**Background**

Small hospitals and day clinics do keyhole surgery with few staff. An assistant often stands for hours holding a rigid endoscope, and the picture drifts as the arm tires. They need a passive endoscope holder arm: it hangs on the operating table's side rail, is placed by hand and then stays put. We expect to build 60 a year. The maker is a medical equipment firm with its own machine shop and the trade's usual suppliers for sheet metal, welding, castings, mouldings, printing, springs, coatings, wiring and electronics.

**Goals**

- Carry a 10 mm rigid endoscope with camera and light guide, 1.0 kg in all.
- Set the scope's position and direction independently. The scope can also be turned about its own length.
- Hold it upright with the gripping point 700 mm in from the rail's outer face and 350 mm above the rail.
- Release, move and lock with one hand. Over the patient (250 to 700 mm in, 250 to 650 mm above the rail), guiding takes no more than 15 N.
- Lock when the hand lets go or power fails. No single fault may release it.
- Hold on a table tilted by up to 30° in any direction.

**Constraints**

- Fits side rails of 25 x 10 mm and 28.6 x 9.5 mm.
- Stowed on the rail, no more than 1,200 mm from lowest to highest point, and no more than 250 mm below the rail's top edge.
- No more than 16 kg, so one person can hang it.
- Runs on the theatre's 24 V medical supply: 51 W continuous, 60 W at peaks.
- Withstands splashes and wiping with disinfectant. Whatever grips the scope comes off without tools and bears steam at 134 °C.
- The scope is insulated from the arm's metal.
- IEC 60601-1 applies.

# The design

**From the port to six axes**

A scope in a port needs three axes for its place and two for its direction. With only five, the elbow stands wherever the geometry puts it, perhaps in the surgeon's chest. I take six: a vertical column, shoulder, elbow, a roll along the forearm, a swivel along a drop tube, and a tilt at the clamp. The scope's own turn is done by hand in its gripping sleeve.

The alternative is a horizontal arm on a vertical slide. Its moving links would weigh about 6.4 kg, plus 1 kg of scope, so the hand would lift 73 N. A counterweight adds 7.4 kg to an arm of 13.8 kg, which breaks the 16 kg limit. The hinged arm wins.

The shoulder sits 298 mm above the rail's top. Upper arm, forearm and drop measure 492, 303 and 197 mm, with a 55° knuckle. With the upper arm 17° above level and the elbow at its 2° stop, the clamp is 18 + 492 cos 17° + 303 cos 15° + 197 cos 40° = 932 mm from the column, or 802 mm in from the rail. The grip on the scope is then about 365 mm above the rail.

**Weight on springs, grip on brakes**

Stretched level with full load, the arm puts an estimated 41 Nm on the shoulder. Released without balance, that is 43 N at a hand 0.95 m out. A counterweight 250 mm behind the shoulder would need 41 / (9.81 x 0.25) = 17 kg. So a coil spring inside the column does the work. A rod from a crank pin at 32 mm radius squeezes it through a swivel. Its 5.3 mm wire, 35.7 mm mean diameter and 12.5 coils give 14 N/mm. With the crank square to its dead-centre line, about 950 N acts on a 30 mm lever: 29 Nm. The elbow has a smaller strut of about 9 Nm against 12 Nm of weight. Each spring follows only its own joint, so balance is full only at middle extension. A parallelogram would correct that, but adds a second link along the arm to cover and wipe.

Every brake must close without power. Brakes that need current to hold would drop the scope in a power cut, and a hand-tightened central lock takes the second hand. Permanent-magnet brakes sit directly on the axes, so no gear adds play. On a level table, the shoulder's 22 Nm brake is left with at most about 16 Nm beside its spring, and the elbow's 22 Nm brake with 13 Nm; a 10 Nm unit would slip there. The column sees nothing on a level table and 41 sin 30° = 20.5 Nm on a tilted one, against 40 Nm. Its two angular-contact bearings stand 70 mm apart, so 41 Nm puts about 590 N on each, light work for a 40 mm bore.

**A wrist too slim for catalogue brakes**

The roll must hold about 3.5 Nm inside a 42 mm block. The 44 mm catalogue brake gives 2.5 Nm and doesn't fit. I have 35 mm multi-disc brakes built to order. At 0.3 friction and 13 mm mean radius, 12 faces under 150 N give 7 Nm for the roll. Four faces under 130 N give 2 Nm for the swivel, which needs 0.7 Nm. Both joints share one cartridge design. The tilt has room for the 44 mm brake: 1 kg acting 100 mm off its axis is 1 Nm against 2.5 Nm. The same offset adds up to 1 Nm at the roll and 0.5 Nm at the swivel, and both brakes have that in hand.

The scope clamp plugs into a latched socket. The latch rides up a 15° cone and pulls the clamp's leg into a vee, which takes out the play. Clamp and plug are 316 stainless; bush and tension sleeve are PPSU, which bears steam and keeps the scope 3 mm in air and 4 mm over surfaces from metal. A PPSU finger fork with silicone pads carries two samarium-cobalt magnets and comes off with the clamp.

**Hanging on the rail**

Swung outward, arm and load tip the rail by about 41 + 14.8 x 9.81 x 0.135 = 61 Nm. The base plate ends in a hook with an upright lip that reaches 9.5 mm down behind the rail, so the arm hangs before the knob is tight. Sloped faces on hook and jaw wedge the rail against the clamp body, which suits both rail sizes. The column's bearing housing and brake hang below the plate in a tub 221 mm deep, which keeps the shoulder low.

**Making sixty a year**

Most structural pieces are milled or turned from 6061, and five of the six joint shafts from 7075; the tilt's is stainless. The upper arm is a 12 mm plate, bowed by 42 mm, with pockets that leave floors of 2 to 3.5 mm. A tube would need separate joint ends lined up on it; in a plate, the seats of both axes are cut in one set-up and come out parallel. Covers and tub are sintered in PA12 with walls of 2 to 2.5 mm and painted. Sixty sets don't justify moulds, and sintering makes the double-curved skins with their screw pads in one piece. Ribs and the latch slider are laser-cut. Bearings, brakes, keys, dowels, grommets, knob and sensors are bought.

**Current, controls and cables**

All six brakes at full voltage would draw 24 + 19 + 19 + 28 + 13 + 9 = 112 W. They open in four steps and are then held by pulses. The magnet brakes at 80% current take 0.64 x 71 = 45 W and the disc brakes 4.5 W; with the electronics that makes 51 W. The last step peaks at about 54 W for 0.1 s.

A forearm key frees the first three axes, a barrel key the first five, and the finger fork all six. Each release needs two channels: one works the coil supply directly, the other goes through the controller to the coil switches. The large brakes' current is ramped, so any imbalance reaches the hand gradually.

An outside cable loop would snag and be hard to wipe. The harness therefore runs through the hollow column, shoulder and elbow shafts, and thin leads go on through the wrist. Cables that twist are gripped on both sides of the joint. Lip rings or wipers close the gaps at the column, shoulder and wrist joints, and the tub has a drain hole.

**Order of assembly and service**

The rail clamp and column housing go onto the base plate first. The shoulder is built complete between its two cheeks, stood on the turntable and enclosed by the shells; then the column drops into its bearings. Locknut, column brake and main board follow from below. The upper arm comes with its elbow built, then the forearm with the finished wrist. The springs are set with a dummy scope before the last covers close; one column shell comes off again for this. For service, the tub comes off with four screws, and each large brake hub has two M6 threads for a puller.

**Against the brief**

The changes called for below aren't in the model yet: it still has the present brakes, one to a joint and 22 Nm at the shoulder, and no spring catch on the knob.

- 1.0 kg payload: every brake has margin on a level table by calculation; slip torque to be tested, above all on the disc brakes, whose ratings are only worked out.
- Position and direction: met, with six axes; the scope turns in its slackened sleeve.
- Reach: met, 802 mm in at 365 mm above the rail, against 700 mm at 350 mm.
- Guiding force: to be tested. I estimate up to 13 N with 1 kg and the elbow bent by 20° or more. The far top corner of the field needs a straighter elbow, which this estimate doesn't cover. The force there, and everywhere with the new brakes' weight, must be worked out before release, and the springs changed if it tops 15 N. Outside the stated field it rises to about 21 N, with the upper arm level and the forearm hanging.
- One-hand release, locking on let-go and power failure: designed in, to be tested. Whether the magnet brakes stay open at 80% current must be checked with their maker.
- Single faults: two channels in the controls, to be tested; missed in the mechanics. Each joint has one brake, and if the shoulder's strut parts, a stretched arm puts 41 Nm on a 22 Nm brake. No arm ships until each joint has two brakes that each hold it alone, all of them spring-applied disc brakes like the roll's: held open at 4.5 / 41 of their power, two sets take about 2 x 112 x 4.5 / 41 = 25 W. Their mass must still be worked out, as copies of the present brakes would add 4.7 kg where my 13.8 kg leaves 2.2 kg.
- 30° tilt: missed. The column holds, but a table that tips a straight, upright arm 30° backward puts 41 sin 30° = 20.5 Nm of weight and about 7 Nm of spring on the shoulder's 22 Nm brake. At the arm's 20° rear stop it is 41 sin 50° = 31 Nm, all of it weight. Forbidding a nearly straight arm pointing up or outward on a tilted table isn't enough: before any arm ships, the shoulder's brake must go from 22 Nm to more than 41 Nm plus what the second brakes add out on the arm, which also holds it if its strut parts. The column's head may have to grow with it. Other tilted poses are to be tested. The clamp's grip along a sloping rail isn't shown: the knob's clamping force must be worked out against a slide of 14.8 x 9.81 x sin 30° = 73 N together with the tipping.
- Rails: fit met, safety against a loose knob missed. A 25 x 10 mm rail with 3 mm edge radii leaves the jaw 2.5 mm of travel, and the open jaw clears 28.6 mm. There is no separate safety catch; the lip alone guards against a loose knob, and its play over 9.5 mm of height, 0.5 mm on the thicker rail and 1 mm on the thinner, lets the scope on a stretched arm sink by 1 / 9.5 x 802 = 84 mm or more on the thinner. Before any arm ships, the knob needs a spring catch that stops it from turning back until a finger lifts it; it has to be tested on both rails. Its toothing must still be worked out: the star knob's own seven hollows would let it turn back by up to a seventh of a turn, 1.5 / 7 = 0.21 mm at the jaw, which can slacken the grip.
- Stowed height: met, 519 + 492 + 58 = 1,069 mm against 1,200 mm. Depth below the rail's top: met, 221 mm against 250 mm.
- Mass: met with the present brakes, open with those that must replace them. The rated mass of 13.8 kg, against 16 kg, is my sum of the links, so the first arm gets weighed.
- Supply: not yet shown. With the present brakes I calculate 51 W against 51 W, which leaves nothing for the coils' tolerance, and 54 W against 60 W at the peak; both figures must still be worked out for the new ones, with the stronger shoulder brake.
- Tool-free removal: met, a 1.5 mm push on the latch frees the clamp. Insulation: the distances are there, 3 mm in air and 4 mm over surfaces; the voltage test is still to come. Splashes, disinfectant, steam cycles and IEC 60601-1: to be tested. The elbow's 2 mm gap has no lip ring, so splashes are tried there first; if water gets in, it needs one.

design.py (build123d, millimetres) builds the pieces and their assembly, and ends with product, the parts list, where each made piece names the folder of its shop programs. Its other words: bodies: what moves as one, the first standing still; joins: how the copies of a body hold; joints: a tree, each at 0 in the pose drawn; stops: copies that meet at the end of a range; loops: pins that close a linkage; couples: gears, screws, belts and cables; springs: their two ends; cables: drawn only; order: each copy with the way it comes from, and how far; show: about six seconds of the product at work; stands: false if it is held, hung or bolted down; mounted: what a wall, door or bench holds; limbs: a latch, tab or flap that bends as part of its piece; carries: the load of its use; yearly: how many are made in a year; spec: the ratings, loads, sizes and flows of such a product; turn: leaves its place by turning; drives: what moves each axis; tools: tool points with their payload. Part 1 of 4:

FILE: design.py
"""A passive six-axis endoscope holder for the side rail of an operating table."""
import functools
import math
from bisect import bisect
from collections import namedtuple
from itertools import accumulate

from build123d import *


# ================================================================ sizes
RAIL_TOP, DECK = 221, 235                            # underside and top of the base plate
SHOULDER_X, SHOULDER_Z, ARM_LENGTH = 18, 519, 492
FOREARM_LENGTH, ROLL_Y = 303, -37                    # elbow to knuckle; side offset of the roll axis
BEND, DROP, SCOPE_OFFSET = 55, 197, 64               # angle of the knuckle; knuckle to barrel; drop tube to scope
LEAN, ELBOW, ROLL, SWIVEL, TILT = 22, 86, -30, -28, 27
TURN_RANGE, LEAN_RANGE, ELBOW_RANGE, ROLL_RANGE, SWIVEL_RANGE = 160, (-20, 90), (2, 142), 120, 162.5

# Base and rail clamp, for side rails of 25 x 10 (Europe) and 28.6 x 9.5 (US)
PLATE_R, TONGUE_W, TONGUE_END, PLATE_EDGE, NOSE_R, JAW_NOSE_R = 82.5, 98, 153, 1.5, 8, 5
RAIL_BACK, HOOK_ROOT, JAW_HOOK = 130, 137, 5         # the slopes wedge the rail against the clamp body; 25 x 10 with edges of R3 leaves the jaw 2.5 of travel
LIP_X, LIP_DROP, LIP_LEAD = 140.5, 9.5, 1            # the upright lip behind the rail, on which the arm hangs until the knob is tight
SPINDLE_X, SPINDLE_PITCH, SPINDLE_END, SPINDLE_TOP = 110, 1.5, 161, 257
PAD_X, PAD_SIZE, PAD_T, PAD_FLOOR = 107, 60, 1.5, 234
KNOB_WASHER_T, KNOB_CLEAR, KNOB_PIN_H, KNOB_BORE_L = 2, 0.4, 8, 22    # the knob stands clear of its washer, so the spindle's collar alone takes the clamping force
BODY_BACK, BODY_W, BODY_LOW = 100, 60, 196           # it backs the rail over its whole height
JAW_W, JAW_LOW, JAW_T, GUIDE_X, GUIDE_Y, GUIDE_D, GUIDE_L = 50, 163, 14, 118, 14, 12, 55
NUT_D, COLLAR_LOW, COLLAR_PLAY = 14, RAIL_TOP - 3.1, 0.2
TUB_FRONT, TUB_CORNER, TUB_EDGE, WALL = 99, 18, 8, 2
TUB_ROWS = [(0, -25, 52, 51), (70, -21, 57, 50), (150, -11, 68, 48), (RAIL_TOP, 0, 80, 47)]    # height, centre and radius of the back, half width of the front
SOCKET_X, SOCKET_Y, SOCKET_Z, SOCKET_WALL = 15, -52.5, 41, 4
DRAIN_X, DRAIN_D = -55, 4

# Permanent-magnet brakes: diameter, bore, length of the magnet body, whole length; screws of the body and of the armature
Brake = namedtuple("Brake", "d bore body length screws size circle hub_size hub_circle")
BRAKE_40 = Brake(110, 42, 22.5, 31, 4, 6, 90, 5, 56)    # column
BRAKE_22 = Brake(92, 35, 20, 27.7, 4, 5, 72, 5, 56)    # shoulder and elbow
BRAKE_2 = Brake(44, 17, 14, 18.6, 3, 3, 35, None, None)    # tilt
# Multi-disc brakes, built to order as no catalogue size fits the wrist: whole length and length of the disc pack
DiscBrake = namedtuple("DiscBrake", "length pack")
ROLL_BRAKE, SWIVEL_BRAKE = DiscBrake(54, 13), DiscBrake(27.5, 4.5)
DISC_BRAKE_D, DISC_D, MAGNET_BORE, MOUNT_THREAD, MOUNT_L, MOUNT_RELIEF = 35, 31, 8, 30, 6, 1.5    # a collar screws each onto its cartridge; the shaft ends at the discs, so only cables pass the magnet
BOSS_D, BOSS_L, BOSS_START, SET_SCREW_L = 22, 6, 2.5, 5    # each wrist brake's hub has a boss, whose set screw draws it against one of the shaft's flats
BOSS_BORE, FLAT_RELIEF = 12.1, 0.2                   # the hub seats on the far flat; its round and the flat under the set screw stand clear
# Brake hub: bore, sleeve, disc, its thickness, crank radius, and key (DIN 6885-3: width, height, depth in the shaft, length)
Hub = namedtuple("Hub", "brake bore sleeve disc thick crank key")
LARGE_HUB = Hub(BRAKE_22, 25, 34, 80, 6, 32, (8, 5, 3.1, 25))
HUB_SHOULDER, HUB_GROOVE, HUB_LAND, HUB_RELIEF = 28.56, 23.9, 4, 24.6    # on its shaft, which bears on a short land at each end of the hub
PULLER_CIRCLE = 48                                   # two M6 threads in the hub take a puller
SHIM_T, RING_T, RING_RECESS = 1, 1.2, 3.5            # the shim is lapped to set the brake's air gap

# Column axis
A1_BORE, A1_SEAT, A1_WIDTH, A1_TOP, A1_SPAN = 40, 62, 12, 231, 70
A1_BODY, A1_WAIST, A1_FLANGE, A1_FLANGE_T, A1_FLANGE_FLATS, A1_FOOT = 70, 64, 100, 9, 76, 80
A1_BRAKE_Z, A1_PLATE_T, A1_SPIGOT_L, A1_SPIGOT_BORE, A1_CABLE_BORE, A1_HOLLOW = 129, 6, 13, 61, 14, 34
A1_MOUTH = 72                                        # it takes the locknut's socket, which is 68 across, and then the brake plate's spigot
SEAL_D, SEAL_BORE, SEAL_T, SEAL_PRESS = 136, 126, 1.5, 0.15
TABLE_D, TABLE_LOW, TABLE_TOP, TABLE_PILOT, TABLE_POCKET_DEPTH = 136, 237, 245, 66, 5.5
A1_STOP_R, STOP_D, STOP_L, BUFFER_D, BUFFER_GIVE = 57, 8, 14, 5, 1
SPACER_X, SPACER_Y, UPPER_SPACER, LOWER_SPACER, BOARD_T = 50, 35, 70, 50, 1.6
MAIN_BOARD, MAIN_BOARD_HOLE = (110, 80), 26          # it hangs face down under a roof, and the harness passes through its middle
ROOF_T, ROOF_SKIRT, ROOF_DOME, ROOF_EAVES, ROOF_TOP = 1.5, 3, 81, 4.5, 14
HARNESS_HOLE, HARNESS_WALL, GROMMET_COLLAR = 22, 6, 3    # the split grommets in turntable and roof
TRUNK_D, BRAKE_LEAD_D, WRIST_CABLE_D, WRIST_LEAD_D, KEY_LEAD_D, PROBE_LEAD_D = 5, 2.5, 3, 2, 1.6, 1.2

# Column: rows of height, back, front, near side, far side, fullness (far, near) and widest line
COLUMN_ROWS = [(236, -75, 75, -75, 75, (2, 2), 0), (285, -71, 73, -73, 73, (2.1, 2.05), 0), (340, -65, 67, -67, 68, (2.3, 2.3), -3),
               (395, -61, 60, -59, 63, (2.6, 3), -7), (440, -59, 56, -55, 60, (2.9, 3.6), -10), (472, -58, 56, -53, 60, (3.1, 4), -12),
               (488, -58, 66, -52, 62, (3.3, 4.5), -12), (503, -58, 73, -51, 63, (3.5, 5), -12), (515, -58, 75, -51, 63, (3.5, 5), -12)]
HEAD_R, COLUMN_FACE, OPENING_R, SEAM, RIB_DEPTH = 57, -42, 43, 8, 6.5
RIB_T, GASKET_T, RIB_ENDS = 6, 1.5, (SHOULDER_Z - 37.5, SHOULDER_Z + 44.5)    # in the seam, a foam gasket on each side of the rib is squeezed to 1
A2_SEAL_D, A2_SEAL_BORE, A2_SEAL_PRESS = 91, 83, 0.3    # a lip ring in the upper arm closes the shoulder's opening
CHEEK_SPACER_D, CHEEK_SPIGOT, CHEEK_SPIGOT_L, CHEEK_DOWEL_X = 14, 10, 3, 39    # the spacers' spigots set the cheeks' bearings in line
DOWEL_D, DOWEL_L, DIAMOND_SHANK, DIAMOND_HEAD, DIAMOND_WAIST, DIAMOND_LAND = 4, 12, 5, 3.98, 3.2, 1    # near cheek and elbow bracket are each located by a dowel and clocked by a diamond pin
NEAR_CHEEK, FAR_CHEEK = (-38, -28), (36, 44)
RIB_LUGS, SHELL_SCREWS = (278, 402), (294, 412)      # heights
A2_FLANGE, A2_FLANGE_Y, A2_STOP_R, A2_STOP_D, A2_STOP_L = 50, (-49, -39), 34, 12, 20
POST_D, POST_H, POST_HOLE, POST_PIN, POST_PIN_L, POST_PRESS, POST_REACH = 7, 15, 10, 5, 6, 0.025, 6.6    # the posts that take the covers' screws
HARNESS_CLIP, LEAD_CLIP, CLIP_REACH, CLIP_FOOT = TRUNK_D + BRAKE_LEAD_D, BRAKE_LEAD_D, 14, 2    # bores of the cable clips as they grip, screw to loop, thickness under the screw

# Upper arm: rows of station, back, front, rim, depth, fullness and widest line
ARM_R, ARM_END_R, ARM_END, ARM_NEAR, ARM_FAR, PLATE_CHAMFER = 47, 50, ARM_LENGTH + 8, -56, -44, 0.8
ARM_BOW, ARM_APEX, ARM_EDGES = 42, 200, (-86, 6)     # the plate's back and front edge at the apex of its bow
SHOULDER_COVER_ROWS = [(-46, -46, 46, 0, 24, 4, 0), (3, -47, 45, 0, 24, 4, 0), (70, -66, 20, 0, 24, 4, 0), (130, -74, 6, 0, 24, 4, 0),
                       (184, -71, 2, 0, 22, 3.5, 0), (233, -67, 1, 0, 22, 3.5, 0)]
SHOULDER_COVER_END, FACET_START, FACET_SLOPE = 33, 210, 28    # the top is round, and slopes off toward the plate
LONG_COVER_ROWS = [(96, -79, -1, 0, 55, 4, 0), (139, -80, 0, 0, 56, 4, 0), (200, -85, 1, 0, 58, 4, 0), (300, -81, 7, 0, 60, 4, 0), (400, -67, 25, 0, 60, 4, 0),
                   (455, -58, 41, 0, 60, 4.5, 0), (486, -51.5, 49.5, 0, 60, 5, 0), (ARM_END + 49.5, -48, 51.5, 0, 60, 5, 0)]
LONG_COVER_TURN = 35                                 # it lies across the corner of the sintering bed
ARM_POCKET_DEPTH, NEAR_POCKET_DEPTH = 9.5, 8.5
A3_BRAKE_Y, A3_FLANGE, A3_FLANGE_T, A3_STOP_R, KEYWAY_RUN_OUT = -47.5, 48, 5, 27, 10
BRACKET_FOOT, BRACKET_UNDER, BRACKET_TOP, TOWER = -26, -3.5, 3.5, (-93, -48)

# Counterbalance struts: swivel seen from the axis, crank angle past dead centre at the joint's zero, crank pin to the end of the eye and to the lower spring seat, the guides' flange, and the spring
# Each spring follows its own joint alone, so the arm floats at middle extension and is guided by hand beyond it. Its ends are closed and ground, and lie flat on the guides.
# Crank pins, trunnions and the rods' bores in the swivels are greased for life with a stiff PTFE paste that doesn't creep; the brakes' faces stay dry.
Strut = namedtuple("Strut", "swivel lead eye seat flange wire outer coils free")
SHOULDER_STRUT = Strut((-88, -20), 20, 19, 206.5, 6.5, 5.3, 41, 12.5, 165.5)
ELBOW_STRUT = Strut((-158, -28), 30, 58, 320, 4, 3, 25, 26, 240)
ROD_D, EYE_R, EYE_T, EYE_THREAD, JAM_NUT_T, SWIVEL_D, SWIVEL_FLAT, ROD_TAIL = 5, 8.5, 8, 9, 2.5, 16, 6, 13
SPRING_GUIDE_L, GUIDE_ROOT = 46, 0.8                 # the shoulder's guides have a radius between flange and tube
CRANK_PIN, CRANK_COLLAR, CRANK_RING_T = 8, 1, 0.8
HOOK_BACK, HOOK_NOTCH = (32, 7, 9), (32, -4, 10.5)   # the elbow's eye is a hook that passes round the shaft as the arm folds: x, y and radius

# Forearm and wrist
FORE_NEAR, FORE_FAR, FORE_R, FORE_END, FORE_H, FORE_WAIST = -66, -58, 34, 246, 38, 170
ELBOW_COVER_R, ELBOW_COVER_TIP, ELBOW_COVER_TIP_R, ELBOW_COVER_H = 30, 137, 17, 15
BLOCK_W, BLOCK_NOSE, BLOCK_BROW, BLOCK_WALL, BLOCK_POCKET, EDGE_R = 42, (113, 4), 143, 3.5, 33, 4
BLOCK_SCREWS, BLOCK_SCREW_Y = (156, 179, 232), 10
KEY_D, KEY_T, KEY_RECESS, FORE_KEY, BARREL_KEY, BARREL_KEY_ANGLE = 14, 1.2, 1.5, 218, -42, 54    # each key lies below the faces round it, so a knock doesn't press it
KEY_LEAD, KEY_HOLE_D, KEY_HOLE_TILT, KEY_SLEEVE_L, KEY_CHANNEL_Y, KEY_CHANNEL_W, KEY_CHANNEL_DEPTH = 4, 2.5, 18, 8, -15.5, 3.2, 5    # the lead leaves the key off centre; the forearm key's has a way of its own beside the bore
KEY_PANEL, BLOCK_CHAMFER = (-66, -28), 1.2           # the flat round the barrel's key; the block's front edges
KNUCKLE_W, KNUCKLE_DROP, NECK_H, GAP = 44, 55, 32, 1
CARTRIDGE_D, CARTRIDGE_L, CARTRIDGE_SCREW_Z, STOP_LEVELS, STOP_LOSS = 36, 24, -12, (-9.7, -14.3), 17.5    # each stop is a pair of pins
BLOCK_BORE, KNUCKLE_BORE, NECK_BORE = 86, 58, 20     # depths for cartridge and brake; the cables' way through the neck
SPIGOT_D, SPIGOT_L, SPIGOT_PIN, WRIST_BORE, WRIST_FLATS, WRIST_FLATS_L, WIPER_D, WIPER_LAND, WIPER_T = 24, 21, 12, 7, 10.5, 17, 26, 19.8, 1.5
TUBE_D, TUBE_BORE, TUBE_SPIGOT, TUBE_END, FERRULE_D, FERRULE_L = 30, 22, 28, 26, 34, 9
GRIP_L, TUBE_GRIP_AT, GRIP_PRESS = 6, 36, 0.3        # split grommets grip the cables on both sides of each wrist joint
BARREL_D, HEAD_HALF, HEAD_BACK, COLLAR_W, COLLAR_H, CAP_END, LID_END, LID_FACE_D = 56, 19, -25, 36, 40, -74, -81, 46
CAP_BORE, CAP_WEB, WEB_BORE, LID_SPIGOT, LID_BORE = 51, (-54, -49), 26, 7, 43
HEAD_BLANK, HEAD_CHAMFER = 90, 1
FLUTES, FLUTE_D, FLUTE_DEPTH, FLUTE_END = 10, 12, 1, -28
FOREARM_BOARD, FOREARM_BOARD_AT, WRIST_BOARD_D, WRIST_BOARD_HOLE, BOARD_LIFT = (34, 24), (130.5, 3), 44, 7, 3

# Clamp socket and scope clamp, for scopes of 10
STUB_D, STUB_FACE, END_CAP_TOP, PLUG_D, PLUG_TIP, PLUG_PRESS = 30, 27, 32.5, 10, 17, 8
SLIDER_W, SLIDER_T, SLIDER_LOW, SLIDER_HIGH, SLIDER_TOP, SLIDER_TAB, LATCH_TRAVEL, LATCH_SPRING = 16, 3, -6.5, 9, 18, 7, 1.5, 7
# The slider's edge rides up a cone in the plug's groove. That wedge locks itself, and draws the clamp's leg into a vee in the end cap, so the clamp has no play
LATCH_BITE, LATCH_RESERVE, PLUG_GROOVE, WEDGE_ANGLE, VEE_ANGLE, VEE_CLEAR = 4, 0.5, 7, 15, 30, 0.3
LEG_BACK, CLAMP_LEG, CLAMP_W, CLAMP_TOP, CLAMP_BAR, EYE_TOP, EYE_LOW, CLAMP_EYE_D = 30, 5, 16, 9, 6, -19, -39, 24
SCOPE_D, SCOPE_TIP, SLEEVE_THREAD, SLEEVE_SLIT, SLEEVE_D, GRIP_D, GRIP_DEPTH = 10, -238, 20, 1, 25, 8, 1.5
# Sleeve and bush keep the scope 3 of air and 4 of creepage away from the arm's metal
BUSH_D, BUSH_LOW, BUSH_SEAT, BUSH_TOP, BUSH_BORE, BUSH_LEAD, CONE_D, CONE_ANGLE, COLLET_D, COLLET_TIP, COLLET_LEAD = 17, -27, -23, -16, 10.3, 1.5, 15, 60, 14, 12.6, 0.8
COLLET_BORE, COLLET_GRIP = 10.1, 6                   # the slack fingers clear the scope over their grip; below it the sleeve has the bush's bore
# Finger control: a fork that clips onto the clamp, with a soft pad on each side for thumb and finger. Each arm carries a magnet over a probe of its own in the end cap
FORK_BACK, FORK_T, FORK_ROOT, FORK_ARM, FORK_WEB, FORK_BASE, FORK_CORNER, FORK_SPAN, FORK_TRAVEL = 34, 7, -27, 1.8, 3, 5, 1.6, 15.5, 2.9
PADDLE, PADDLE_W, PAD_WALL, PAD_BARB, PAD_FACE, PAD_CROWN = (-6, 4.5), 6, 1, 0.7, 14, 2.5
FORK_NECK, FORK_BEAD, FORK_SLOT = 7, 7.8, 5
MAGNET_D, MAGNET_L, MAGNET_FLOOR, PROBE_D, PROBE_X, PROBE_Y, PROBE_WAY, PROBE_WAY_TILT = 3, 4, 0.8, 3, 1.5, 12, 1.8, 28
PROBE_WAY_L, PROBE_SPOT_D, PROBE_SPOT_DEPTH = 19.5, 3, 1    # each slanted way starts on a spot face

PITCH = {2.5: 0.45, 3: 0.5, 4: 0.7, 5: 0.8, 6: 1, 8: 1.25, 10: 1.5}
CLEARANCE = {2.5: 2.9, 3: 3.4, 4: 4.5, 5: 5.5, 6: 6.6}
LEAD_IN, PRESS, PIN_PRESS = 0.4, 0.04, 0.02          # a turned pin is PRESS over size; the hole of a hardened pin or bearing ring is PIN_PRESS under
UP, DOWN = (0, 0, 1), (0, 0, -1)
BELOW = (Align.CENTER, Align.CENTER, Align.MAX)
ABOVE = (Align.CENTER, Align.CENTER, Align.MIN)


# ================================================================ frames
def sin(degrees):
    return math.sin(math.radians(degrees))


def cos(degrees):
    return math.cos(math.radians(degrees))


def tan(degrees):
    return math.tan(math.radians(degrees))


def polar(radius, degrees, centre=(0, 0)):
    return centre[0] + radius * cos(degrees), centre[1] + radius * sin(degrees)


def heading(a, b):
    return math.degrees(math.atan2(b[1] - a[1], b[0] - a[0]))


def ring(diameter, count, start=0, centre=(0, 0)):
    return [polar(diameter / 2, start + k * 360 / count, centre) for k in range(count)]


# In the links, X runs along the link, Y toward its front or underside, and Z along the hinge axes to the far side.
COLUMN = Location(Plane((0, 0, 0), x_dir=(0, 0, 1), z_dir=(0, 1, 0)))
RIB = COLUMN * Rot(X=90)
A2, A3 = (SHOULDER_Z, SHOULDER_X), (ARM_LENGTH, 0)
SHOULDER = COLUMN * Pos(*A2)
ARM = SHOULDER * Rot(Z=LEAN)
FOREARM = ARM * Pos(*A3) * Rot(Z=ELBOW)
KNUCKLE = FOREARM * Pos(FOREARM_LENGTH, 0, ROLL_Y) * Rot(X=ROLL)
# In the wrist cartridges Z points out of the housing; in the barrel it points at the scope, and X runs up the tube or the scope.
IN_BLOCK = Pos(FORE_END, 0, ROLL_Y) * Rot(Y=90)
IN_KNUCKLE = Rot(Z=BEND) * Pos(KNUCKLE_DROP, 0) * Rot(Y=90)
ROLL_SEAT, TUBE_SEAT = FOREARM * IN_BLOCK, KNUCKLE * IN_KNUCKLE
ROLL_SHAFT, TUBE = ROLL_SEAT * Rot(Z=ROLL), TUBE_SEAT * Rot(Z=SWIVEL)
BARREL = TUBE * Location(Plane((0, 0, DROP - KNUCKLE_DROP), x_dir=(0, 0, -1), z_dir=(0, -1, 0)))
SCOPE = BARREL * Rot(Z=TILT)
ON_SCOPE = Pos(Z=SCOPE_OFFSET) * Rot(Y=90)
A1_BRAKE = Pos(Z=A1_BRAKE_Z) * Rot(X=180)


def crank_angle(strut):
    """Where the crank points, seen from the link that it turns with."""
    return heading((0, 0), strut.swivel) + strut.lead


def strut_frame(strut, axis, turned, brake_back):
    """The strut's frame at its crank pin, with X toward the swivel, and the distance to the swivel."""
    pin = polar(LARGE_HUB.crank, crank_angle(strut) + turned)
    level = brake_back + BRAKE_22.length + LARGE_HUB.thick + CRANK_COLLAR + 0.1 + EYE_T / 2
    return axis * Pos(*pin, level) * Rot(Z=heading(pin, strut.swivel)), math.dist(pin, strut.swivel), level


A2_CRANK, A3_CRANK = ARM * Rot(Z=crank_angle(SHOULDER_STRUT)), FOREARM * Rot(Z=crank_angle(ELBOW_STRUT))
A2_STRUT, A2_REACH, A2_STRUT_Y = strut_frame(SHOULDER_STRUT, SHOULDER, LEAN, NEAR_CHEEK[1])
A3_STRUT, A3_REACH, A3_STRUT_Y = strut_frame(ELBOW_STRUT, ARM * Pos(*A3), ELBOW, A3_BRAKE_Y)
ALONG, BACK = Rot(Y=90), Rot(Y=-90)


def spring_length(strut, reach):
    return round(strut.seat - reach - SWIVEL_FLAT - strut.flange, 2)


# ================================================================ features
# A group of like holes. Each place has its Z pointing out of the hole. head: diameter and depth of a counterbore.
Holes = namedtuple("Holes", "kind d places depth through head", defaults=(False, None))


def facing(points, z, out=UP):
    return [Pos(*p, z) * Rot(X=0 if out == UP else 180) for p in points]


def radial(radius, angles, z):
    return [Rot(Z=a) * Pos(radius, 0, z) * Rot(Y=90) for a in angles]


def stop_places(radius, angles):
    return [place for a in angles for z in STOP_LEVELS for place in radial(radius, [a], z)]


def drill(*groups):
    """Cuts the holes into the part in hand. Threads stand at their major diameter."""
    for holes in groups:
        d = CLEARANCE[holes.d] if holes.kind in ("clear", "sunk") else holes.d
        past = 0.5 * holes.through
        with Locations(*holes.places):
            Cylinder(d / 2, holes.depth + past, align=BELOW, mode=Mode.SUBTRACT)
            if holes.kind == "tapped" and not holes.through:
                Cylinder((d - PITCH[d]) / 2, holes.depth + 2 * PITCH[d], align=BELOW, mode=Mode.SUBTRACT)
            if holes.kind == "sunk":
                Cone(0, 1.12 * holes.d, 1.12 * holes.d, align=BELOW, mode=Mode.SUBTRACT)
            if holes.kind == "seat":
                Cone(d / 2, d / 2 + LEAD_IN, LEAD_IN, align=BELOW, mode=Mode.SUBTRACT)
            if holes.head:
                Cylinder(holes.head[0] / 2, holes.head[1], align=BELOW, mode=Mode.SUBTRACT)


def heads(holes):
    """Where the heads of the screws in these holes bear."""
    return [place * Pos(Z=-holes.head[1]) if holes.head else place for place in holes.places]


def raise_to(sketch, z0, z1, mode=Mode.ADD):
    return extrude(Pos(Z=z0) * sketch, amount=abs(z1 - z0), dir=(0, 0, z1 - z0), mode=mode)


def steps(start, *rest):
    """A stepped profile as (diameter, z) points, from (diameter, where it ends) pairs."""
    ends = [start, *(z for _, z in rest)]
    return [(d, z) for (d, _), a, b in zip(rest, ends, ends[1:]) for z in (a, b)]


def half_section(outside, inside=None, lead=LEAD_IN):
    """The section that is revolved about Z, with a lead-in on each square outside edge. Both profiles rise in z."""
    inside = inside or [(0, outside[0][1]), (0, outside[-1][1])]
    corners, points = [Vector(d / 2, z) for d, z in outside + inside[::-1]], []
    for before, here, after in zip(corners[-1:] + corners[:-1], corners, corners[1:] + corners[:1]):
        a, b = here - before, after - here
        if lead and here.X and min(a.length, b.length) >= 1.4 and a.cross(b).Z > 0.99 * a.length * b.length:
            points += [here - a.normalized() * lead, here + b.normalized() * lead]
        else:
            points.append(here)
    return Face(Wire.make_polygon([(p.X, 0, p.Y) for p in points]))


def turned(section, *holes):
    with BuildPart() as piece:
        revolve(section, Axis.Z)
        drill(*holes)
    return piece.part


def belt(*circles):
    """The outline of a belt drawn anticlockwise round circles (x, y, radius)."""
    def normal(a, b):
        return heading(a, b) - math.degrees(math.acos((a[2] - b[2]) / math.dist(a[:2], b[:2])))
    edges = []
    for before, here, after in zip(circles[-1:] + circles[:-1], circles, circles[1:] + circles[:1]):
        on, off = normal(before, here), normal(here, after)
        off = on + (off - on) % 360
        edges.append(Edge.make_three_point_arc(*(polar(here[2], a, here) for a in (on, (on + off) / 2, off))))
        edges.append(Edge.make_line(polar(here[2], off, here), polar(after[2], off, after)))
    return Face(Wire(edges))


def kinks(sketch):
    """The corners of an outline at which its edges don't run on smoothly."""
    def ways(vertex):
        return [e.tangent_at(t) for e in sketch.edges() for t in (0, 1) if (e.position_at(t) - Vector(vertex)).length < 1e-4]
    return [v for v in sketch.vertices() if ways(v)[0].cross(ways(v)[1]).length > 0.01]


def stop_slot(radius, start, end, pin):
    """An arc slot in which a pin of that diameter runs from start to end, 0.25 clear of the sides."""
    trim = math.degrees(0.25 / radius)
    with BuildSketch(mode=Mode.PRIVATE) as slot:
        SlotArc(Edge.make_three_point_arc(*(polar(radius, a) for a in (start + trim, (start + end) / 2, end - trim))), pin + 0.5)
    return slot.sketch


def buffered_slot(radius, start, end, pin):
    """The pin meets a rubber plug at start and end, and lands on the metal once the plug has given."""
    give = math.degrees(BUFFER_GIVE / radius)
    return stop_slot(radius, start - give, end + give, pin)


def buffer_holes(radius, start, end, pin, z):
    beyond = 2 * math.degrees(math.asin((pin + BUFFER_D) / 4 / radius))
    return Holes("drilled", BUFFER_D + 0.1, facing([polar(radius, start - beyond), polar(radius, end + beyond)], z), BUFFER_D)


def window(x0, x1, y0, y1, radius):
    with BuildSketch(mode=Mode.PRIVATE) as opening:
        with Locations(((x0 + x1) / 2, (y0 + y1) / 2)):
            RectangleRounded(x1 - x0, y1 - y0, radius) if radius else Rectangle(x1 - x0, y1 - y0)
    return opening.sketch


def capsule(a, b, width):
    return belt((*a, width / 2), (*b, width / 2))


# ================================================================ lofted skins
def skin_section(x, y0, y1, z0, z1, n, mid, half_only):
    """The outline across X at x, y0 to y1 wide at height mid and z0 to z1 high; n says how full it is above and below."""
    y, half, edges = (y0 + y1) / 2, (y1 - y0) / 2, []
    for high, power in zip((z1 - mid, z0 - mid), n):
        if half_only and edges:
            edges.append(Edge.make_line((x, y0, mid), (x, y1, mid)))
            continue
        turns = [k * math.pi / 400 for k in range(401)]
        rise = [abs(math.sin(t)) ** (2 / power) if 0 < k < 400 else 0 for k, t in enumerate(turns)]
        fine = [Vector(x, y + half * math.copysign(abs(math.cos(t)) ** (2 / power), math.cos(t)), mid + high * r) for t, r in zip(turns, rise)]
        run = [0, *accumulate((b - a).length for a, b in zip(fine, fine[1:]))]
        spots = [(bisect(run, s := run[-1] * k / 12) - 1, s) for k in range(1, 12)]
        points = [fine[0], *(fine[i] + (fine[i + 1] - fine[i]) * ((s - run[i]) / (run[i + 1] - run[i])) for i, s in spots), fine[-1]]
        ways = [Vector(0, 0, way * high).normalized() * (run[-1] / 12) for way in (1, -1)]
        edges.append(Edge.make_spline(points, ways, parameters=list(range(13)), scale=False))
    return Wire(edges)


def rounded(row, depth):
    """Rows that close an end as a barrel about Z."""
    x, y0, y1, z0, z1, n, mid = row
    y, rows = (y0 + y1) / 2, []
    for f in (0.12, 0.2, 0.3, 0.4, 0.5, 0.6, 0.7, 0.8, 0.87, 0.93, 0.97, 0.99, 1):
        fz = 1 - (1 - f) ** 3 * 0.9
        rows.append((x + depth * (1 - math.sqrt(1 - f * f)), y + (y0 - y) * f, y + (y1 - y) * f, mid + (z0 - mid) * fz, mid + (z1 - mid) * fz, n, mid))
    return rows


def even(rows, count=40):
    """Rows at even steps, on curves that pass through the given ones and never overshoot them."""
    flat = [(*r[:5], *(r[5] if isinstance(r[5], tuple) else (r[5], r[5])), r[6]) for r in rows]
    gaps = [math.hypot(b[0] - a[0], max(abs(v - u) for u, v in zip(a[1:5], b[1:5]))) for a, b in zip(flat, flat[1:])]
    rates = [[(v - u) / h for u, v in zip(a, b)] for a, b, h in zip(flat, flat[1:], gaps)]
    slopes = [rates[0], *([2 * p * q / (p + q) if p * q > 0 else 0 for p, q in zip(a, b)] for a, b in zip(rates, rates[1:])), rates[-1]]
    out = []
    for i in range(count):
        s, k = i * sum(gaps) / (count - 1), 0
        while k < len(gaps) - 1 and s > gaps[k]:
            s, k = s - gaps[k], k + 1
        t, h = s / gaps[k], gaps[k]
        r = [(1 + 2 * t) * (1 - t) ** 2 * a + t * (1 - t) ** 2 * h * p + t * t * (3 - 2 * t) * b + t * t * (t - 1) * h * q
             for a, b, p, q in zip(flat[k], flat[k + 1], slopes[k], slopes[k + 1])]
        out.append((*r[:5], (r[5], r[6]), r[7]))
    return out


def skin(rows, wall=0.0, start=None, end=None, half_only=False):
    """A smooth solid along X through rows, or with wall the room inside it. start, end: the radius of a round end."""
    if wall:
        def slope(k, i):
            a, b = rows[max(k - 1, 0)], rows[min(k + 1, len(rows) - 1)]
            return (b[i] - a[i]) / (b[0] - a[0])
        rows = [(r[0], *(r[i] + wall * math.hypot(1, slope(k, i)) * (1 if i % 2 else -1) for i in range(1, 5)), *r[5:]) for k, r in enumerate(rows)]
    for way, radius in ((1, start), (-1, end)):
        first, rest = (rows[0], rows[1:]) if way > 0 else (rows[-1], rows[-2::-1])
        first = (first[0] + way * (wall if radius else -bool(wall)), *first[1:])
        rows = ((rounded(first, way * (radius - wall)) if radius else [first]) + rest)[::way]
    return Solid.make_loft([skin_section(*r[:6], r[6] - half_only * bool(wall), half_only) for r in even(rows)])


def cover(outside, room, posts, openings=()):
    """A shell between two skins, with a pad and a sunk hole for the screw of each post."""
    screws = [post_screw(post) for post in posts]
    with BuildPart(mode=Mode.PRIVATE) as hollow:
        add(room)
        with Locations(*[screw * Pos(Z=POST_D / 2 - 0.1 - POST_REACH) for screw in screws]):
            Box(11, 11, 45, align=ABOVE, mode=Mode.SUBTRACT)
    with BuildPart(mode=Mode.PRIVATE) as shell:
        add(outside)
        add([hollow.part, *openings], mode=Mode.SUBTRACT)
        with Locations(*[post * Pos(Z=-1) for post in posts]):
            Cylinder(POST_D / 2 + 0.2, POST_H + 1.3, align=ABOVE, mode=Mode.SUBTRACT)
        drill(Holes("sunk", 3, screws, POST_REACH - POST_D / 2, True))
        with Locations(*screws):
            Cylinder(3.6, 45, align=ABOVE, mode=Mode.SUBTRACT)
    return shell.part


def post(at, z, way, out=UP):
    """A cover post that stands at z, with its screw coming from the direction way."""
    return Pos(*at, z) * Rot(Z=way) * Rot(X=0 if out == UP else 180)


def post_screw(place):
    return place * Pos(POST_REACH, 0, POST_HOLE) * ALONG


def clip_loop(place, bore):
    """The middle of a cable clip's loop; the clip is placed like a post, with its loop toward way."""
    return (place * Pos(CLIP_REACH, 0, bore / 2 + 1)).position


def make_cover_post():
    return turned(cover_post_section(), *COVER_POST_HOLES)


def cover_post_section():
    return half_section(steps(-POST_PIN_L, (POST_PIN + POST_PRESS, 0), (POST_D, POST_H)))


COVER_POST_HOLES = [Holes("tapped", 3, radial(POST_D / 2, [0], POST_HOLE), POST_D, True)]


# ================================================================ base and rail clamp
HOUSING_SCREWS, SPACERS = ring(86, 4, 45), [(x, y) for x in (SPACER_X, -SPACER_X) for y in (SPACER_Y, -SPACER_Y)]
BODY_SCREWS, GUIDES = [(x, y) for x in (106, 124.5) for y in (-23, 23)], [(GUIDE_X, -GUIDE_Y), (GUIDE_X, GUIDE_Y)]
BASE_HOLES = dict(
    housing=Holes("seat", A1_BODY, facing([(0, 0)], RAIL_TOP, DOWN), DECK - RAIL_TOP, True),
    spindle=Holes("reamed", 10, facing([(SPINDLE_X, 0)], PAD_FLOOR), PAD_FLOOR - RAIL_TOP, True),
    housing_screws=Holes("sunk", 6, facing(HOUSING_SCREWS, DECK), DECK - RAIL_TOP, True),
    body_screws=Holes("sunk", 6, facing(BODY_SCREWS, PAD_FLOOR), PAD_FLOOR - RAIL_TOP, True))
A1_SLOT_FLOOR = TABLE_TOP - STOP_L - 1


def base_outline():
    with BuildSketch(mode=Mode.PRIVATE) as plan:
        corner = (TUB_FRONT - TUB_CORNER, TONGUE_W / 2 - TUB_CORNER - 1, TUB_CORNER + 2)
        add(belt((0, 0, PLATE_R), (corner[0], -corner[1], corner[2]), corner))
        add(window(0, TONGUE_END, -TONGUE_W / 2, TONGUE_W / 2, 0))
        fillet([v for v in kinks(plan) if v.X < TONGUE_END - 1], 20)
        fillet(plan.vertices().group_by(Axis.X)[-1], EDGE_R)
    return plan.sketch


def pad_recess():
    return window(PAD_X - PAD_SIZE / 2 - 0.3, PAD_X + PAD_SIZE / 2 + 0.3, -PAD_SIZE / 2 - 0.3, PAD_SIZE / 2 + 0.3, EDGE_R + 0.3)


def column_stop_slot():
    return stop_slot(A1_STOP_R, 180 - TURN_RANGE, 180 + TURN_RANGE, STOP_D)


def base_pockets():
    """Two steps under the back of the plate, each with the height that it reaches."""
    return (stop_slot(63.5, 57, 303, 24), A1_SLOT_FLOOR - 2.5), (stop_slot(69.5, 54, 306, 12), DECK - 4)


def across(*points):
    """A prism right across Y, from its (x, z) corners."""
    return Solid.extrude(Face(Wire.make_polygon([(x, -100, z) for x, z in points])), (0, 200, 0))


def nose_rounding(z, radius, way):
    """What comes off a nose right across Y to round its edge at z; way is 1 for an upper edge and -1 for a lower one."""
    centre = (TONGUE_END - radius, z - way * radius)
    with BuildSketch(Plane.XZ, mode=Mode.PRIVATE) as corner:
        add(window(centre[0], TONGUE_END + 1, *sorted((centre[1], z + way)), 0))
        with Locations(centre):
            Circle(radius, mode=Mode.SUBTRACT)
    return extrude(corner.sketch, 100, both=True, mode=Mode.PRIVATE)


def seal_groove(bore, d, face):
    return half_section(steps(face - SEAL_T, (d, face)), steps(face - SEAL_T, (bore, face)), lead=0)


def make_base_plate():
    low, slope_end = RAIL_TOP - LIP_DROP, RAIL_TOP - (LIP_X - HOOK_ROOT)
    with BuildPart() as plate:
        raise_to(base_outline(), low, DECK)
        chamfer(plate.faces().sort_by(Axis.Z)[-1].edges(), PLATE_EDGE)
        add(across((-100, low), (LIP_X + LIP_LEAD, low), (LIP_X, low + LIP_LEAD), (LIP_X, slope_end), (HOOK_ROOT, RAIL_TOP), (-100, RAIL_TOP)), mode=Mode.SUBTRACT)
        add(nose_rounding(DECK, NOSE_R, 1), mode=Mode.SUBTRACT)
        raise_to(pad_recess(), PAD_FLOOR, DECK, Mode.SUBTRACT)
        raise_to(column_stop_slot(), A1_SLOT_FLOOR, DECK, Mode.SUBTRACT)
        revolve(seal_groove(SEAL_BORE, SEAL_D, DECK), Axis.Z, mode=Mode.SUBTRACT)
        for pocket, top in base_pockets():
            raise_to(pocket, RAIL_TOP, top, Mode.SUBTRACT)
        drill(*BASE_HOLES.values())
    return plate.part


def lip_ring_section(groove_bore, d, face, top):
    """A ring that is pressed into a groove in face, and whose thin lip reaches to top."""
    bore, stem, lip = groove_bore + 0.2, groove_bore + 3, d - 1.4
    return half_section([*steps(face - SEAL_T, (d + 0.1, face), (stem, top - 0.9), (lip, top))], [(bore, face - SEAL_T), (bore, top - 0.4), (lip - 2, top - 0.4), (lip - 1, top)], lead=0)


def column_seal_section():
    """It lies in the deck, outside the stop slot, and bears on the underside of the turntable."""
    return lip_ring_section(SEAL_BORE, SEAL_D, DECK, TABLE_LOW + SEAL_PRESS)


def make_column_seal():
    return turned(column_seal_section())


def knob_pad_outline():
    with BuildSketch(mode=Mode.PRIVATE) as pad:
        RectangleRounded(PAD_SIZE, PAD_SIZE, EDGE_R)
        with Locations((SPINDLE_X - PAD_X, 0)):
            Circle(10.5, mode=Mode.SUBTRACT)
    return pad.sketch


def make_knob_pad():
    with BuildPart() as pad:
        extrude(knob_pad_outline(), PAD_T)
    return pad.part


CLAMP_BODY_HOLES = dict(
    spindle=Holes("drilled", 11, facing([(SPINDLE_X, 0)], RAIL_TOP), RAIL_TOP - BODY_LOW, True, (16.5, RAIL_TOP - COLLAR_LOW + SHIM_T)),
    screws=Holes("tapped", 6, facing(BODY_SCREWS, RAIL_TOP), 14),
    guides=Holes("reamed", GUIDE_D - PIN_PRESS, facing(GUIDES, RAIL_TOP), RAIL_TOP - BODY_LOW, True))


def clamp_body_outline():
    return window(BODY_BACK, RAIL_BACK, -BODY_W / 2, BODY_W / 2, 3)


def make_clamp_body():
    with BuildPart() as body:
        raise_to(clamp_body_outline(), BODY_LOW, RAIL_TOP)
        drill(*CLAMP_BODY_HOLES.values())
    return body.part


JAW_TOP = JAW_LOW + JAW_T
JAW_HOLES = dict(nut=Holes("reamed", NUT_D, facing([(SPINDLE_X, 0)], JAW_TOP), JAW_T, True), guides=Holes("reamed", GUIDE_D + 0.1, facing(GUIDES, JAW_TOP), JAW_T, True))


def jaw_outline():
    return window(BODY_BACK, TONGUE_END, -JAW_W / 2, JAW_W / 2, 3)


def make_clamp_jaw():
    high = JAW_TOP + JAW_HOOK
    with BuildPart() as jaw:
        raise_to(jaw_outline(), JAW_LOW, high)
        add(across((0, JAW_TOP), (HOOK_ROOT, JAW_TOP), (HOOK_ROOT + JAW_HOOK, high), (0, high)), mode=Mode.SUBTRACT)
        add(nose_rounding(JAW_LOW, JAW_NOSE_R, -1), mode=Mode.SUBTRACT)
        drill(*JAW_HOLES.values())
    return jaw.part


def clamp_nut_section():
    return half_section(steps(SPINDLE_END, (NUT_D + 4, JAW_LOW), (NUT_D + PRESS, JAW_TOP)), steps(SPINDLE_END, (10, JAW_TOP)))


def make_clamp_nut():
    return turned(clamp_nut_section())


def thrust_washer_section():
    return half_section(steps(0, (16, SHIM_T)), steps(0, (10.2, SHIM_T)))


def make_thrust_washer():
    return turned(thrust_washer_section())


SPINDLE_THREAD = (SPINDLE_END, BODY_LOW + 5)
KNOB_FOOT = PAD_FLOOR + KNOB_WASHER_T + KNOB_CLEAR
KNOB_PIN_Z = KNOB_FOOT + KNOB_PIN_H
SPINDLE_TAIL = Holes("tapped", 5, facing([(0, 0)], SPINDLE_END, DOWN), 11)
SPINDLE_HOLES = [Holes("reamed", 3, radial(5, [90], KNOB_PIN_Z), 10, True)]


def spindle_section():
    return half_section(steps(SPINDLE_END, (10, COLLAR_LOW), (15, RAIL_TOP - COLLAR_PLAY), (9.94, SPINDLE_TOP)))


def make_spindle():
    return turned(spindle_section(), SPINDLE_TAIL, *SPINDLE_HOLES)


def tub_skin(wall=0):
    def level(row, z):
        _, centre, radius, half = row
        corner = (TUB_FRONT - TUB_CORNER, half - TUB_CORNER, TUB_CORNER - wall)
        return Pos(Z=z) * belt((centre, 0, radius - wall), (corner[0], -corner[1], corner[2]), corner)
    with BuildPart(mode=Mode.PRIVATE) as tub:
        loft([level(row, max(row[0], wall)) for row in TUB_ROWS])
        fillet(tub.faces().sort_by(Axis.Z)[0].edges(), TUB_EDGE - wall)
    return tub.part


BOARD_TOP = A1_BRAKE_Z - UPPER_SPACER - ROOF_T
SPACER_FOOT = BOARD_TOP - BOARD_T - LOWER_SPACER
TUB_SCREWS = Holes("clear", 4, facing(SPACERS, 0, DOWN), SPACER_FOOT, True, (8.4, 3))
SOCKET = Pos(SOCKET_X, SOCKET_Y, SOCKET_Z) * Rot(X=90)


def make_tub():
    tabs = [Rot(Z=turn) for turn in (65, 180, 295)]    # they centre the rim in the plate's pocket
    with BuildPart(mode=Mode.PRIVATE) as room:
        add(tub_skin(WALL))
        for tab in tabs:
            raise_to(tab * window(71.2, 90, -6, 6, 0), RAIL_TOP - 10, RAIL_TOP, Mode.SUBTRACT)
    with BuildPart() as tub:
        add(tub_skin())
        add(room.part, mode=Mode.SUBTRACT)
        for tab in tabs:
            raise_to(tab * window(71.2, 75.2, -6, 6, 0), RAIL_TOP, RAIL_TOP + 5)
        with Locations(*facing(SPACERS, 1)):         # bosses with a nest for each spacer
            Cylinder(7, SPACER_FOOT + 2, align=ABOVE)
        with Locations(*facing(SPACERS, SPACER_FOOT)):
            Cone(4.3, 5, 3, align=ABOVE, mode=Mode.SUBTRACT)
        drill(TUB_SCREWS, Holes("drilled", DRAIN_D, facing([(DRAIN_X, 0)], 0, DOWN), WALL, True))
        with Locations(SOCKET):
            Cylinder(10, SOCKET_WALL, align=BELOW)
            Cylinder(8, 5, align=ABOVE, mode=Mode.SUBTRACT)
            Cylinder(6.15, 20, mode=Mode.SUBTRACT)
    return tub.part


def make_board_roof():
    """It sheds what runs down the harness over its rim, and its collar holds the harness's lower grommet."""
    x, y = (side / 2 + 1 for side in MAIN_BOARD)
    collar = HARNESS_HOLE + 6
    outside = [*steps(0, (ROOF_DOME, ROOF_EAVES)), (collar, ROOF_TOP)]
    room = [*steps(0, (ROOF_DOME - 2 * ROOF_T, ROOF_EAVES - ROOF_T)), (collar + 4, ROOF_TOP - 2.4), (collar + 4, ROOF_TOP - HARNESS_WALL), *steps(ROOF_TOP - HARNESS_WALL, (HARNESS_HOLE, ROOF_TOP))]
    with BuildPart() as roof:
        raise_to(window(-x - ROOF_T, x + ROOF_T, -y - ROOF_T, y + ROOF_T, 6), -ROOF_SKIRT, ROOF_T)
        raise_to(window(-x, x, -y, y, 6 - ROOF_T), -ROOF_SKIRT, 0, Mode.SUBTRACT)
        revolve(half_section(outside, lead=0), Axis.Z)
        revolve(half_section(room, lead=0), Axis.Z, mode=Mode.SUBTRACT)
        drill(Holes("clear", 4, facing(SPACERS, ROOF_T), ROOF_T, True))
    return roof.part


# ================================================================ column axis
A1_LOW = A1_TOP - A1_SPAN - A1_WIDTH
A1_PLATE_TOP, A1_HUB_Z = A1_BRAKE_Z + A1_PLATE_T, A1_BRAKE_Z - (BRAKE_40.length - LARGE_HUB.brake.length)
A1_SCREW_ANGLES, A1_SCREW_Z = (0, 90, 180, 270), A1_PLATE_TOP + 7.5
HOUSING_HOLES = dict(base=Holes("tapped", 6, facing(HOUSING_SCREWS, RAIL_TOP), A1_FLANGE_T, True),
                     plate=Holes("sunk", 5, radial(A1_FOOT / 2, A1_SCREW_ANGLES, A1_SCREW_Z), (A1_FOOT - A1_MOUTH) / 2, True))


def column_housing_section():
    seat = A1_SEAT - PIN_PRESS
    return half_section(
        steps(A1_PLATE_TOP, (A1_FOOT, A1_LOW + 4), (A1_BODY, A1_LOW + A1_WIDTH + 4), (A1_WAIST, RAIL_TOP - A1_FLANGE_T), (A1_FLANGE, RAIL_TOP), (A1_BODY - 0.04, A1_TOP)),
        steps(A1_PLATE_TOP, (A1_MOUTH, A1_LOW), (seat, A1_LOW + A1_WIDTH), (A1_SEAT - 4, A1_TOP - A1_WIDTH), (seat, A1_TOP)))


def housing_flange():
    with BuildSketch(mode=Mode.PRIVATE) as flange:
        Rectangle(A1_FLANGE_FLATS, A1_FLANGE_FLATS)
    return flange.sketch


def make_column_housing():
    with BuildSketch(mode=Mode.PRIVATE) as waste:
        Circle(A1_FLANGE)
        add(housing_flange(), mode=Mode.SUBTRACT)
    with BuildPart() as housing:
        revolve(column_housing_section(), Axis.Z)
        raise_to(waste.sketch, RAIL_TOP - A1_FLANGE_T, RAIL_TOP, Mode.SUBTRACT)
        drill(*HOUSING_HOLES.values())
    return housing.part


A1_SPIGOT, A1_SPIGOT_TOP = A1_MOUTH - 0.05, A1_PLATE_TOP + A1_SPIGOT_L
BRAKE_PLATE_HOLES = dict(
    bore=Holes("milled", A1_SPIGOT_BORE, facing([(0, 0)], A1_SPIGOT_TOP), A1_SPIGOT_TOP - A1_BRAKE_Z, True),
    brake=Holes("sunk", BRAKE_40.size, facing(ring(BRAKE_40.circle, BRAKE_40.screws, 45), A1_PLATE_TOP), A1_PLATE_T, True),
    housing=Holes("tapped", 5, radial(A1_SPIGOT / 2, A1_SCREW_ANGLES, A1_SCREW_Z), (A1_SPIGOT - A1_SPIGOT_BORE) / 2, True),
    spacers=Holes("tapped", 4, facing(SPACERS, A1_BRAKE_Z, DOWN), A1_PLATE_T, True))


def brake_plate_outline():
    return window(-SPACER_X - 6, SPACER_X + 6, -SPACER_Y - 6, SPACER_Y + 6, 6)


def brake_plate_spigot():
    return Face(Wire.make_circle(A1_SPIGOT / 2))


def make_brake_plate():
    with BuildPart() as plate:
        raise_to(brake_plate_outline(), A1_BRAKE_Z, A1_PLATE_TOP)
        raise_to(brake_plate_spigot(), A1_PLATE_TOP, A1_SPIGOT_TOP)
        chamfer(plate.faces().sort_by(Axis.Z)[-1].edges(), LEAD_IN)
        drill(*BRAKE_PLATE_HOLES.values())
    return plate.part


def hub_end(hub):
    """From the back of the brake to the face of the hub that the retaining ring bears on."""
    return hub.brake.length + hub.thick - RING_RECESS


def key_place(hub, run_out=0):
    """The key's underside, from the back of the brake. Where the keyway runs out at the shaft's end, the key lies against the retaining ring."""
    middle = hub_end(hub) - 0.1 - hub.key[3] / 2 if run_out else (hub_end(hub) + SHIM_T) / 2
    return Pos(hub.bore / 2 - hub.key[2], 0, middle) * ALONG


def key_outline(hub, run_out=0):
    width, _, _, length = hub.key
    return capsule(((width - length) / 2 - run_out, 0), ((length - width) / 2, 0), width)


def keyed_shaft(section, hub, brake_back, *holes, run_out=0):
    with BuildPart() as shaft:
        revolve(section, Axis.Z)
        extrude(brake_back * key_place(hub, run_out) * key_outline(hub, run_out), 5, mode=Mode.SUBTRACT)
        drill(*holes)
    return shaft.part


TABLE_SCREWS = ring(56, 6)
COLUMN_SHAFT_HOLES = [Holes("tapped", 5, facing(TABLE_SCREWS, TABLE_LOW + 2), 7, True)]
LOCKNUT_THREAD, A1_HOLLOW_FLOOR = (A1_LOW - 10, A1_LOW - 1), A1_LOW + 5
A1_KEYED = Pos(Z=A1_HUB_Z) * Rot(X=180)

def column_shaft_section():
    groove = A1_HUB_Z - hub_end(LARGE_HUB)
    end, top = groove - 4, TABLE_LOW + 2
    return half_section(
        steps(end, (LARGE_HUB.bore, groove - 1.3), (HUB_GROOVE, groove), (LARGE_HUB.bore, groove + HUB_LAND), (HUB_RELIEF, A1_HUB_Z - SHIM_T - HUB_LAND), (LARGE_HUB.bore, A1_HUB_Z),
              (HUB_SHOULDER, LOCKNUT_THREAD[0]), (A1_BORE, LOCKNUT_THREAD[1]), (A1_BORE - 2.4, LOCKNUT_THREAD[1] + 3), (A1_BORE, A1_TOP), (48, A1_TOP + 1), (TABLE_PILOT - 0.04, top)),
        [(A1_CABLE_BORE, end), (A1_CABLE_BORE, A1_HOLLOW_FLOOR - 1.1), (20, A1_HOLLOW_FLOOR), *steps(A1_HOLLOW_FLOOR, (A1_HOLLOW, top))])


def make_column_shaft():
    return keyed_shaft(column_shaft_section(), LARGE_HUB, A1_KEYED, *COLUMN_SHAFT_HOLES)


def hub_section(hub):
    face = hub.brake.length + hub.thick
    return half_section(steps(SHIM_T, (hub.sleeve, hub.brake.length), (hub.disc, face)), steps(SHIM_T, (hub.bore + 0.02, hub_end(hub)), (hub.bore + 9, face)))


def hub_holes(hub):
    face = hub.brake.length + hub.thick
    return dict(armature=Holes("sunk", hub.brake.hub_size, facing(ring(hub.brake.hub_circle, 3, 60), face), hub.thick, True),
                crank=Holes("reamed", CRANK_PIN, facing([(hub.crank, 0)], face), hub.thick, True),
                puller=Holes("tapped", 6, facing(ring(PULLER_CIRCLE, 2, 90), face), hub.thick, True))


def keyway_top(hub):
    return hub.bore / 2 + hub.key[1] - hub.key[2] + 0.1


def brake_hub(hub):
    with BuildPart() as piece:
        revolve(hub_section(hub), Axis.Z)
        raise_to(window(0, keyway_top(hub), -hub.key[0] / 2, hub.key[0] / 2, 0), 0, 50, Mode.SUBTRACT)
        drill(*hub_holes(hub).values())
    return piece.part


def make_large_hub():
    return brake_hub(LARGE_HUB)


def shim_section(hub):
    return half_section(steps(0, (hub.bore + 3.6, SHIM_T)), steps(0, (hub.bore + 0.4, SHIM_T)))


def make_large_shim():
    return turned(shim_section(LARGE_HUB))


# ================================================================ column
CHEEK_FEET = [(x, sum(cheek) / 2) for cheek, half in ((NEAR_CHEEK, 29), (FAR_CHEEK, 22)) for x in (-half, half)]
CHEEK_DOWELS = [(x, sum(NEAR_CHEEK) / 2) for x in (-CHEEK_DOWEL_X, CHEEK_DOWEL_X)]
FOOT_POSTS = [post((x, y), TABLE_TOP, math.copysign(90, y)) for x in (14, -14) for y in (-61, 61)]
CHEEK_POSTS = [post((z, x), NEAR_CHEEK[1], math.copysign(90, x)) for x in (37, -37) for z in SHELL_SCREWS]
TABLE_T = TABLE_TOP - TABLE_LOW
TURNTABLE_HOLES = dict(
    pilot=Holes("seat", TABLE_PILOT, facing([(0, 0)], TABLE_LOW, DOWN), 2),
    cable=Holes("milled", HARNESS_HOLE, facing([(0, 0)], TABLE_LOW, DOWN), TABLE_T, True),
    cheeks=Holes("clear", 5, facing(CHEEK_FEET, TABLE_LOW, DOWN), TABLE_T, True, (10.5, 3)),    # they let the far cheek stand where its spacers put it
    dowels=Holes("reamed", DOWEL_D, facing(CHEEK_DOWELS, TABLE_TOP), TABLE_T, True),
    shaft=Holes("sunk", 5, facing(TABLE_SCREWS, TABLE_TOP), TABLE_T, True),
    stop=Holes("reamed", STOP_D - PIN_PRESS, facing([(-A1_STOP_R, 0)], TABLE_TOP), TABLE_T, True),
    posts=Holes("reamed", POST_PIN, FOOT_POSTS, TABLE_T, True))


def turntable_outline():
    return Face(Wire.make_circle(TABLE_D / 2))


def turntable_pockets():
    return window(38, 62, -24, 28, 8), window(-50, -37, -24, 30, 6), window(-26, 26, -55, -42, 6)


def make_turntable():
    with BuildPart() as table:
        raise_to(turntable_outline(), TABLE_LOW, TABLE_TOP)
        for pocket in turntable_pockets():
            raise_to(pocket, TABLE_TOP - TABLE_POCKET_DEPTH, TABLE_TOP, Mode.SUBTRACT)
        drill(*TURNTABLE_HOLES.values())
    return table.part


CHEEK_SPACERS = [(452, -23), (452, 26)]
A2_SWIVEL = (A2[0] + SHOULDER_STRUT.swivel[0], A2[1] + SHOULDER_STRUT.swivel[1])
A2_STOP = polar(A2_STOP_R, 180, A2)
CHEEK_CLIPS, BRAKE_LEAD_CLIP = [post((z, 27), FAR_CHEEK[1], -90) for z in (310, 430)], post((428, 27), NEAR_CHEEK[1], -90)


def cheek_holes(cheek, inner, outer, bearing, lip):
    thick, out = cheek[1] - cheek[0], UP if inner > outer else DOWN
    back = DOWN if inner > outer else UP
    return dict(
        bearing=Holes("seat", bearing - PIN_PRESS, facing([A2], inner, out), 7),
        lip=Holes("milled", lip, facing([A2], inner, out), thick, True),
        swivel=Holes("reamed", 10, facing([A2_SWIVEL], inner, out), thick, True),
        rib=Holes("sunk", 3, facing([(z, 0) for z in RIB_LUGS], inner, out), thick, True),
        spigots=Holes("seat", CHEEK_SPIGOT, facing(CHEEK_SPACERS, inner, out), CHEEK_SPIGOT_L + 0.5),
        spacers=Holes("sunk", 5, facing(CHEEK_SPACERS, outer, back), thick, True),
        feet=Holes("tapped", 5, [Pos(TABLE_TOP, x, y) * BACK for x, y in CHEEK_FEET if cheek[0] < y < cheek[1]], 14))


NEAR_CHEEK_HOLES = dict(
    cheek_holes(NEAR_CHEEK, NEAR_CHEEK[1], NEAR_CHEEK[0], 37, 33),
    brake=Holes("sunk", 5, facing(ring(BRAKE_22.circle, 4, 45, A2), NEAR_CHEEK[0], DOWN), 10, True),
    stop=Holes("reamed", A2_STOP_D - PIN_PRESS, facing([A2_STOP], NEAR_CHEEK[1]), 10, True),
    clip=Holes("tapped", 4, [BRAKE_LEAD_CLIP], 10, True),
    dowels=Holes("reamed", DOWEL_D, [Pos(TABLE_TOP, x, y) * BACK for x, y in CHEEK_DOWELS], 8),
    posts=Holes("reamed", POST_PIN, CHEEK_POSTS, 10, True),
    lightening=Holes("milled", 20, facing([(431, -26), (472, -6)], NEAR_CHEEK[1]), 10, True))
FAR_CHEEK_HOLES = dict(cheek_holes(FAR_CHEEK, FAR_CHEEK[0], FAR_CHEEK[1], 32, 28), clips=Holes("tapped", 4, CHEEK_CLIPS, 8, True),
                       lightening=Holes("milled", 24, facing([(455, 1), (484, 8)], FAR_CHEEK[0], DOWN), 8, True))


def near_cheek_outline():
    with BuildSketch(mode=Mode.PRIVATE) as side:
        add([window(TABLE_TOP, 455, -44, 44, 0), window(455, 500, 0, 44, 0), belt((*A2, 44), (455, -14, 30))])
        fillet([v for v in kinks(side) if v.X > 400], 12)
        add(window(RIB_LUGS[0] + 9, RIB_LUGS[1] - 9, -31, 31, 12), mode=Mode.SUBTRACT)
        add(window(TABLE_TOP - 20, TABLE_TOP + 24, -21, 21, 8), mode=Mode.SUBTRACT)
    return side.sketch


def far_cheek_outline():
    with BuildSketch(mode=Mode.PRIVATE) as side:
        add(window(TABLE_TOP, 455, -31, 34, 0))
        add(belt((*A2, 24), (455, 14, 20), (455, -11, 20)))
        fillet([v for v in kinks(side) if v.X > 400], 12)
        add(window(RIB_LUGS[0] + 9, RIB_LUGS[1] - 9, -21, 22, 12), mode=Mode.SUBTRACT)
        add(window(TABLE_TOP - 20, TABLE_TOP + 23, -12, 16, 7), mode=Mode.SUBTRACT)    # the harness passes here
    return side.sketch


def make_near_cheek():
    with BuildPart() as cheek:
        raise_to(near_cheek_outline(), *NEAR_CHEEK)
        drill(*NEAR_CHEEK_HOLES.values())
    return cheek.part


def make_far_cheek():
    with BuildPart() as cheek:
        raise_to(far_cheek_outline(), *FAR_CHEEK)
        drill(*FAR_CHEEK_HOLES.values())
    return cheek.part


CHEEK_SPACER_ENDS = (NEAR_CHEEK[1] - CHEEK_SPIGOT_L, FAR_CHEEK[0] + CHEEK_SPIGOT_L)
CHEEK_SPACER_HOLES = [Holes("tapped", 5, facing([(0, 0)], CHEEK_SPACER_ENDS[0], DOWN) + facing([(0, 0)], CHEEK_SPACER_ENDS[1]), 14)]


def cheek_spacer_section():
    spigot = CHEEK_SPIGOT - 0.02
    return half_section(steps(CHEEK_SPACER_ENDS[0], (spigot, NEAR_CHEEK[1]), (CHEEK_SPACER_D, FAR_CHEEK[0]), (spigot, CHEEK_SPACER_ENDS[1])))


def make_cheek_spacer():
    return turned(cheek_spacer_section(), *CHEEK_SPACER_HOLES)


@functools.cache
def column_skin(wall=0):
    with BuildPart(mode=Mode.PRIVATE) as column:
        add(skin([*COLUMN_ROWS, (SHOULDER_Z + HEAD_R, *COLUMN_ROWS[-1][1:])], wall, end=HEAD_R))
        cradle = ARM_R + 3 + wall                    # the side is stepped in where the upper arm swings
        swing = belt((*A2, cradle), (*polar(200, -55, A2), cradle), (*polar(200, 75, A2), cradle))
        raise_to(swing, COLUMN_FACE + wall, COLUMN_FACE - 30, Mode.SUBTRACT)
    return column.part
